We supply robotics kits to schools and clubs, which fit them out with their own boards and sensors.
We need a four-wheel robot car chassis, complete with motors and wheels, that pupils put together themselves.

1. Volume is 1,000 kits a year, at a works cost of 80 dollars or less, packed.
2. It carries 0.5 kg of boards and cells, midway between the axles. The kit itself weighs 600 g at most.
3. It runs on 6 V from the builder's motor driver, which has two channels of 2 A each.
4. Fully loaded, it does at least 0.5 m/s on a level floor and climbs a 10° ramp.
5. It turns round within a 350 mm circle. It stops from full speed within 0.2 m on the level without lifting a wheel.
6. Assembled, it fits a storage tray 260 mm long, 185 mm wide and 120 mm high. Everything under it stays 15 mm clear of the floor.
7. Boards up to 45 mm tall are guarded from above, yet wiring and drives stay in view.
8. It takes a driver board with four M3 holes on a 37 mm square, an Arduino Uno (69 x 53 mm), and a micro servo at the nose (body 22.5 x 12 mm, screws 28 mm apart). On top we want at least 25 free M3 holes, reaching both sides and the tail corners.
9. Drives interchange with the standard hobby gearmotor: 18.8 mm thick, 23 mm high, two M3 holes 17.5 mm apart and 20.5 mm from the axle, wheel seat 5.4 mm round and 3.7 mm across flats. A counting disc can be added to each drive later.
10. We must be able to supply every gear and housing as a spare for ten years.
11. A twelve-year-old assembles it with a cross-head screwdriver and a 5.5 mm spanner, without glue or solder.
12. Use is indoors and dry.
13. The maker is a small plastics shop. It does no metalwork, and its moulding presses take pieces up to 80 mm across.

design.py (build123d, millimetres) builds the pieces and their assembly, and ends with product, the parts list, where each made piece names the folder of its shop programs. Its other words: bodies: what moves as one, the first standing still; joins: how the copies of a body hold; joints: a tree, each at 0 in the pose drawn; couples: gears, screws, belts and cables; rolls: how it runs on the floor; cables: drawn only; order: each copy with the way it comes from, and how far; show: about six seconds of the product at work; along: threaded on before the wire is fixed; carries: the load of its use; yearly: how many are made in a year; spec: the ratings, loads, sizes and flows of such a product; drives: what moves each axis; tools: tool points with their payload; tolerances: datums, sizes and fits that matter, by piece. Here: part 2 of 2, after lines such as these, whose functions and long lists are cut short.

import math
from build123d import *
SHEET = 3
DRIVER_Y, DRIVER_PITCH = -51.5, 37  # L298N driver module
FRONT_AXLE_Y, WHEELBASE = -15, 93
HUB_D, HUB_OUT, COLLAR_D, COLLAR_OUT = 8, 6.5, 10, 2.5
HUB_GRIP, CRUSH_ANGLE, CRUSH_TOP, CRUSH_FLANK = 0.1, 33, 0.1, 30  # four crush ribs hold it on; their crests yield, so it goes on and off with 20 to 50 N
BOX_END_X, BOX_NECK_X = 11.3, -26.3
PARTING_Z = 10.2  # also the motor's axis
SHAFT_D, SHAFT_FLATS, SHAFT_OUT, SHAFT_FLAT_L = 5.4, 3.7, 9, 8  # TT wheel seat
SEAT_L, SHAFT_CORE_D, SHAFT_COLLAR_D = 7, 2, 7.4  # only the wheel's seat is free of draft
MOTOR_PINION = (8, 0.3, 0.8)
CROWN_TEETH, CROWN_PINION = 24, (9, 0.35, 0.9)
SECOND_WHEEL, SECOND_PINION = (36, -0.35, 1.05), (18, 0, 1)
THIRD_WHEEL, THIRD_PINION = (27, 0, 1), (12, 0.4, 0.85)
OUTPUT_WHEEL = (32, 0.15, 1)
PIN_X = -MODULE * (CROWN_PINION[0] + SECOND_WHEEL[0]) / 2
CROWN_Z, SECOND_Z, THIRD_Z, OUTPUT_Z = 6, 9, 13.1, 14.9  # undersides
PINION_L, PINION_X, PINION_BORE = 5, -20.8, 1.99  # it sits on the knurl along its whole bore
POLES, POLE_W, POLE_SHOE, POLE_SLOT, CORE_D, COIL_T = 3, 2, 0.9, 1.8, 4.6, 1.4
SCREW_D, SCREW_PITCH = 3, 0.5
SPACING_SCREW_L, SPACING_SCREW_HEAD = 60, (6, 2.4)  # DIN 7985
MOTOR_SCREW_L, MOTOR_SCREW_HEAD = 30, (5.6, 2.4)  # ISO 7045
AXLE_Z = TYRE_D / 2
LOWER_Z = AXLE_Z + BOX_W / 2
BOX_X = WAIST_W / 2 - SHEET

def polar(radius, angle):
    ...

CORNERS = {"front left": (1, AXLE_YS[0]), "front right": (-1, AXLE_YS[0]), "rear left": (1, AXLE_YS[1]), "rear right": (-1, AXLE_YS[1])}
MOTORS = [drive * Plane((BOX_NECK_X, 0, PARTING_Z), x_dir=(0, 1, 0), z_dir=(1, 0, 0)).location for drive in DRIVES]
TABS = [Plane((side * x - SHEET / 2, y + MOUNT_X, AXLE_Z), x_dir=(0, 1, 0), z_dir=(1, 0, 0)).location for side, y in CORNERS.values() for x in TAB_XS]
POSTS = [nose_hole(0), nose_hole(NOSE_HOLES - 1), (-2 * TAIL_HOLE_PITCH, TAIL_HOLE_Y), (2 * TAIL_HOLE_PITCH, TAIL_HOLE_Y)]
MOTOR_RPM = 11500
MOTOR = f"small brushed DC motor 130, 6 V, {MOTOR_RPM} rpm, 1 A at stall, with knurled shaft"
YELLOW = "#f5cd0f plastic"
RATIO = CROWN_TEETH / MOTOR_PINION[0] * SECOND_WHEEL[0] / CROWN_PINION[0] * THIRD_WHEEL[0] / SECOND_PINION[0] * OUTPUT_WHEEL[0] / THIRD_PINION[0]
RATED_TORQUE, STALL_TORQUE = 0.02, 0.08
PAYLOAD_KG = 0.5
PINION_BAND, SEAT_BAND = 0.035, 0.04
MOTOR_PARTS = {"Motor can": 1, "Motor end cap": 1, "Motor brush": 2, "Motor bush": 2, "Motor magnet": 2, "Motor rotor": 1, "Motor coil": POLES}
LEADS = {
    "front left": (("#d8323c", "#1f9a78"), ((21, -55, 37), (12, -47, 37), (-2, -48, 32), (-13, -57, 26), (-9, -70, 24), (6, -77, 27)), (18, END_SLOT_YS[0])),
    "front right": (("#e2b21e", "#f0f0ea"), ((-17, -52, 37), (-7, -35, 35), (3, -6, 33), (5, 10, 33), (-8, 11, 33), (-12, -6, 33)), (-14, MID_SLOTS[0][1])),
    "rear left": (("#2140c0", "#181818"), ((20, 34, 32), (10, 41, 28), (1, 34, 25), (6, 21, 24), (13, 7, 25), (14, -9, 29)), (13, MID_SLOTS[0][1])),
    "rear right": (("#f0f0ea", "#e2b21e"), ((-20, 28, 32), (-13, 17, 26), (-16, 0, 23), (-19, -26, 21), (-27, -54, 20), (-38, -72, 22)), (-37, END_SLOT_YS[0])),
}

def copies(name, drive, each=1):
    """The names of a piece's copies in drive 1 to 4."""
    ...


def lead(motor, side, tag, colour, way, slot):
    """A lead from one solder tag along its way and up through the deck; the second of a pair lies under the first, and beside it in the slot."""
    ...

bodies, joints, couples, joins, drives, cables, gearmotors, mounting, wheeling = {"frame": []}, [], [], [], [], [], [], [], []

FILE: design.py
for n, (corner, (side, axle_y)) in enumerate(CORNERS.items(), 1):
    inward, outward, forward = [-side, 0, 0], [side, 0, 0], [0, -1, 0]
    bodies |= {f"{corner} wheel": [f"Output shaft-{n}", f"Rim-{n}", f"Tyre-{n}"], f"{corner} third gear": [f"Third gear-{n}"],
               f"{corner} second gear": [f"Second gear-{n}"], f"{corner} crown gear": [f"Crown gear-{n}"],
               f"{corner} rotor": [f"Motor rotor-{n}", f"Motor pinion-{n}", *copies("Motor coil", n, POLES)]}
    for name, x, y, axis in (("wheel", BOX_X, axle_y, [1, 0, 0]),
                             ("third gear", BOX_X - THIRD_Z, axle_y + PIN_X, [1, 0, 0]),
                             ("second gear", BOX_X - SECOND_Z, axle_y, [1, 0, 0]),
                             ("crown gear", BOX_X - CROWN_Z, axle_y + PIN_X, [1, 0, 0]),
                             ("rotor", BOX_X - PARTING_Z, axle_y + BOX_NECK_X, [0, 1, 0])):
        joints.append({"name": f"{corner} {name}", "type": "hinge", "on": "frame", "moves": f"{corner} {name}", "at": [side * x, y, AXLE_Z], "axis": axis})
    for follows, drive, ratio, between in (("third gear", "wheel", -OUTPUT_WHEEL[0] / THIRD_PINION[0], ("Third gear", "Output shaft")),
                                           ("second gear", "third gear", -THIRD_WHEEL[0] / SECOND_PINION[0], ("Second gear", "Third gear")),
                                           ("crown gear", "second gear", -SECOND_WHEEL[0] / CROWN_PINION[0], ("Crown gear", "Second gear")),
                                           ("rotor", "crown gear", side * CROWN_TEETH / MOTOR_PINION[0], ("Motor pinion", "Crown gear"))):
        couples.append({"follows": f"{corner} {follows}", "drive": f"{corner} {drive}", "ratio": ratio, "between": [f"{name}-{n}" for name in between]})
    joins += [[f"Motor pinion-{n}", f"Motor rotor-{n}", "press"], [f"Rim-{n}", f"Output shaft-{n}", "press"],
              [f"Gear pin-{n}", f"Gearbox case-{n}", "press"],  # a light push that stands it up; the cover's socket shuts it in
              [f"Tyre-{n}", f"Rim-{n}", "press"],  # stretched over a flange and held by its own tension
              *[[f"Motor band-{n}", f"Gearbox {half}-{n}", "snap"] for half in ("case", "cover")]]  # stretched over the hooks
    drives.append({"joint": f"{corner} wheel", "by": [f"Motor can-{n}", f"Motor rotor-{n}"], "rated": RATED_TORQUE, "peak": STALL_TORQUE, "speed": 6 * MOTOR_RPM / RATIO, "brake": False})
    colours, way, slot = LEADS[corner]
    cables += [lead(MOTORS[n - 1], side, tag, colour, way, slot) for tag, colour in enumerate(colours)]
    gearmotors.append({"group": f"{corner} gearmotor", "steps": [
        {"put": [f"Gearbox case-{n}"]},
        *[{"put": [f"{name}-{n}"], "from": inward, "travel": 40} for name in ("Gear pin", "Crown gear", "Second gear", "Third gear", "Output shaft", "Gearbox cover")],
        {"put": copies("Case screw", n, 2), "from": inward, "travel": 20},
        {"group": f"{corner} motor", "steps": [{"put": [copy for name, each in MOTOR_PARTS.items() for copy in copies(name, n, each)]},
                                               {"put": [f"Motor pinion-{n}"], "from": [0, 1, 0], "travel": 10}]},
        {"put": [f"@{corner} motor"], "from": forward, "travel": 30},
        {"put": [f"Motor band-{n}"], "from": forward, "travel": 30}]})
    mounting += [{"put": [f"@{corner} gearmotor"], "from": [0, 0, -1], "travel": 35},
                 {"put": copies("Lock nut", n, 2), "from": inward, "travel": 12},
                 {"put": copies("Motor screw", n, 2), "from": outward, "travel": 40}]
    wheeling += [{"group": f"{corner} wheel set", "steps": [{"put": [f"Rim-{n}"]}, {"put": [f"Tyre-{n}"], "from": outward, "travel": 30}]},
                 {"put": [f"@{corner} wheel set"], "from": outward, "travel": 20}]

product = {
    "name": "Four-wheel acrylic robot car chassis",
    "yearly": 1000,
    "pieces": {
        "Lower deck": {"folder": "lower_deck", "material": "acrylic", "finish": "clear"},
        "Upper deck": {"folder": "upper_deck", "material": "acrylic", "finish": "clear"},
        "Motor tab": {"folder": "motor_tab", "material": "acrylic", "finish": "clear"},
        "Amber motor tab": {"folder": "motor_tab", "material": "acrylic", "finish": "#d98a2b plastic"},  # see-through amber
        "Gearbox case": {"folder": "gearbox_case", "material": "ABS", "finish": YELLOW},
        "Gearbox cover": {"folder": "gearbox_cover", "material": "ABS", "finish": YELLOW},
        "Motor pinion": {"folder": "motor_pinion", "material": "acetal (POM)", "finish": "white plastic"},
        "Crown gear": {"folder": "crown_gear", "material": "acetal (POM)", "finish": "white plastic"},
        "Second gear": {"folder": "second_gear", "material": "acetal (POM)", "finish": "white plastic"},
        "Third gear": {"folder": "third_gear", "material": "acetal (POM)", "finish": "white plastic"},
        "Output shaft": {"folder": "output_shaft", "material": "acetal (POM)", "finish": "white plastic"},
        "Motor band": {"folder": "motor_band", "material": "TPU", "finish": "#b9c1c1 plastic"},  # milky clear
        "Rim": {"folder": "rim", "material": "ABS", "finish": YELLOW},
        "Tyre": {"folder": "tyre", "material": "rubber NR", "finish": "black rubber"},
        "Motor can": {"bought": MOTOR, "material": "steel", "finish": "zinc steel", "grams": 5.5},
        "Motor end cap": {"bought": MOTOR, "material": "nylon", "finish": "black plastic", "grams": 0.8},
        "Motor brush": {"bought": MOTOR, "material": "phosphor bronze", "finish": "brass", "grams": 0.07},
        "Motor bush": {"bought": MOTOR, "material": "bronze", "finish": "bronze", "grams": 0.2},
        "Motor magnet": {"bought": MOTOR, "material": "ferrite", "finish": "dark grey plastic", "grams": 2},
        "Motor rotor": {"bought": MOTOR, "material": "steel", "finish": "steel", "grams": 4.5},
        "Motor coil": {"bought": MOTOR, "material": "copper", "finish": "copper", "grams": 0.5},
        "Spacing screw": {"bought": "DIN 7985 M3x60 pan head machine screw", "material": "steel", "finish": "zinc steel", "grams": 3,
                          "threads": [{"male": True, "d": SCREW_D, "pitch": SCREW_PITCH, "from": [0, 0, 0], "to": [0, 0, -SPACING_SCREW_L]}]},
        "Motor screw": {"bought": f"ISO7045 M3x{MOTOR_SCREW_L}"},
        "Case screw": {"bought": "TAPPING 2x14"},
        "Nut": {"bought": "ISO4032 M3"},
        "Lock nut": {"bought": "ISO10511 M3"},
        "Gear pin": {"bought": "ISO2338 2x18"},
    },
    # The moulds' pins and seats for the two press fits of the drive are lapped in until the pieces hold these bands.
    # The knurl's crests and the hub's crush ribs take up the scatter that is left.
    "tolerances": {
        "Motor pinion": {"features": [{"at": [0, 0, PINION_L / 2], "size": [-PINION_BAND, PINION_BAND]}]},
        "Output shaft": {"features": [{"at": [0, SHAFT_D / 2, SEAT_L / 2 - SHAFT_OUT], "size": [-SEAT_BAND, SEAT_BAND]}]},
        "Rim": {"features": [{"at": [*polar((SHAFT_D - HUB_GRIP) / 2, 90 + CRUSH_ANGLE), SHAFT_FLAT_L - SEAT_L / 2 - HUB_OUT], "size": [-SEAT_BAND, SEAT_BAND]}]},
    },
    "bodies": bodies,
    "joins": joins,
    "joints": joints,
    "couples": couples,
    "drives": drives,
    "rolls": {"along": [0, -1, 0], "wheels": [[f"{corner} wheel", f"Tyre-{n}"] for n, corner in enumerate(CORNERS, 1)]},
    # Either deck bears the payload, but it rides on the lower one, midway between the axles. The rear wheels then lift at 0.7 g of braking,
    # and those of the bare car at 0.5 g: the builder's program ramps the speed, at 3 m/s2 at most.
    "tools": [{"on": "Lower deck-1", "at": [0, FRONT_AXLE_Y + WHEELBASE / 2, LOWER_Z + SHEET], "payload_kg": PAYLOAD_KG}],
    "carries": [{"on": [deck], "newtons": 9.81 * PAYLOAD_KG} for deck in ("Lower deck-1", "Upper deck-1")],
    # The kit has no supply, driver, sensor, brake or switch; the builder's 6 V battery, switch, fuse and dual H-bridge take the leads' free ends.
    # Left channel, 6 V, 0.3 A idle, 0.6 A at the rated torque and 2 A at stall: front left motor (red, green) and rear left motor (blue, black).
    # Right channel, the same, with its motors turning the other way: front right (yellow, white) and rear right (white, yellow).
    "cables": cables,
    # A spanner holds each lock nut on its tab while the screw is driven from the wheel's side; the wheels are pushed on last, by hand.
    # Teeth and journals are greased before the cover goes on, and the leads are soldered before a gearmotor is mounted; these steps aren't listed
    "order": [
        *gearmotors,
        {"put": ["Lower deck-1"]},
        {"put": [*[f"Motor tab-{k + 1}" for k in range(len(TABS))], "Amber motor tab-1"], "from": [0, 0, 1], "travel": 35},
        *mounting,
        {"group": "top", "steps": [
            {"put": ["Upper deck-1"]},
            {"put": copies("Spacing screw", 1, len(POSTS)), "from": [0, 0, 1], "travel": 65},
            {"put": copies("Nut", 1, len(POSTS)), "from": [0, 0, -1], "travel": 60},
            {"put": copies("Nut", 2, len(POSTS)), "from": [0, 0, -1], "travel": 12}]},
        {"put": ["@top"], "from": [0, 0, 1], "travel": 20},
        {"put": copies("Nut", 3, len(POSTS)), "from": [0, 0, -1], "travel": 10},
        *wheeling],
    "show": [{"move": {"roll": 260}, "seconds": 2}, {"move": {"roll": -140}, "seconds": 2.5}, {"move": {"roll": 0}, "seconds": 1.5}],
    "spec": {"grams": 480, "volts": 6, "mates": [[deck, f"holes {DRIVER_PITCH}"] for deck in ("Lower deck-1", "Upper deck-1")]},
}
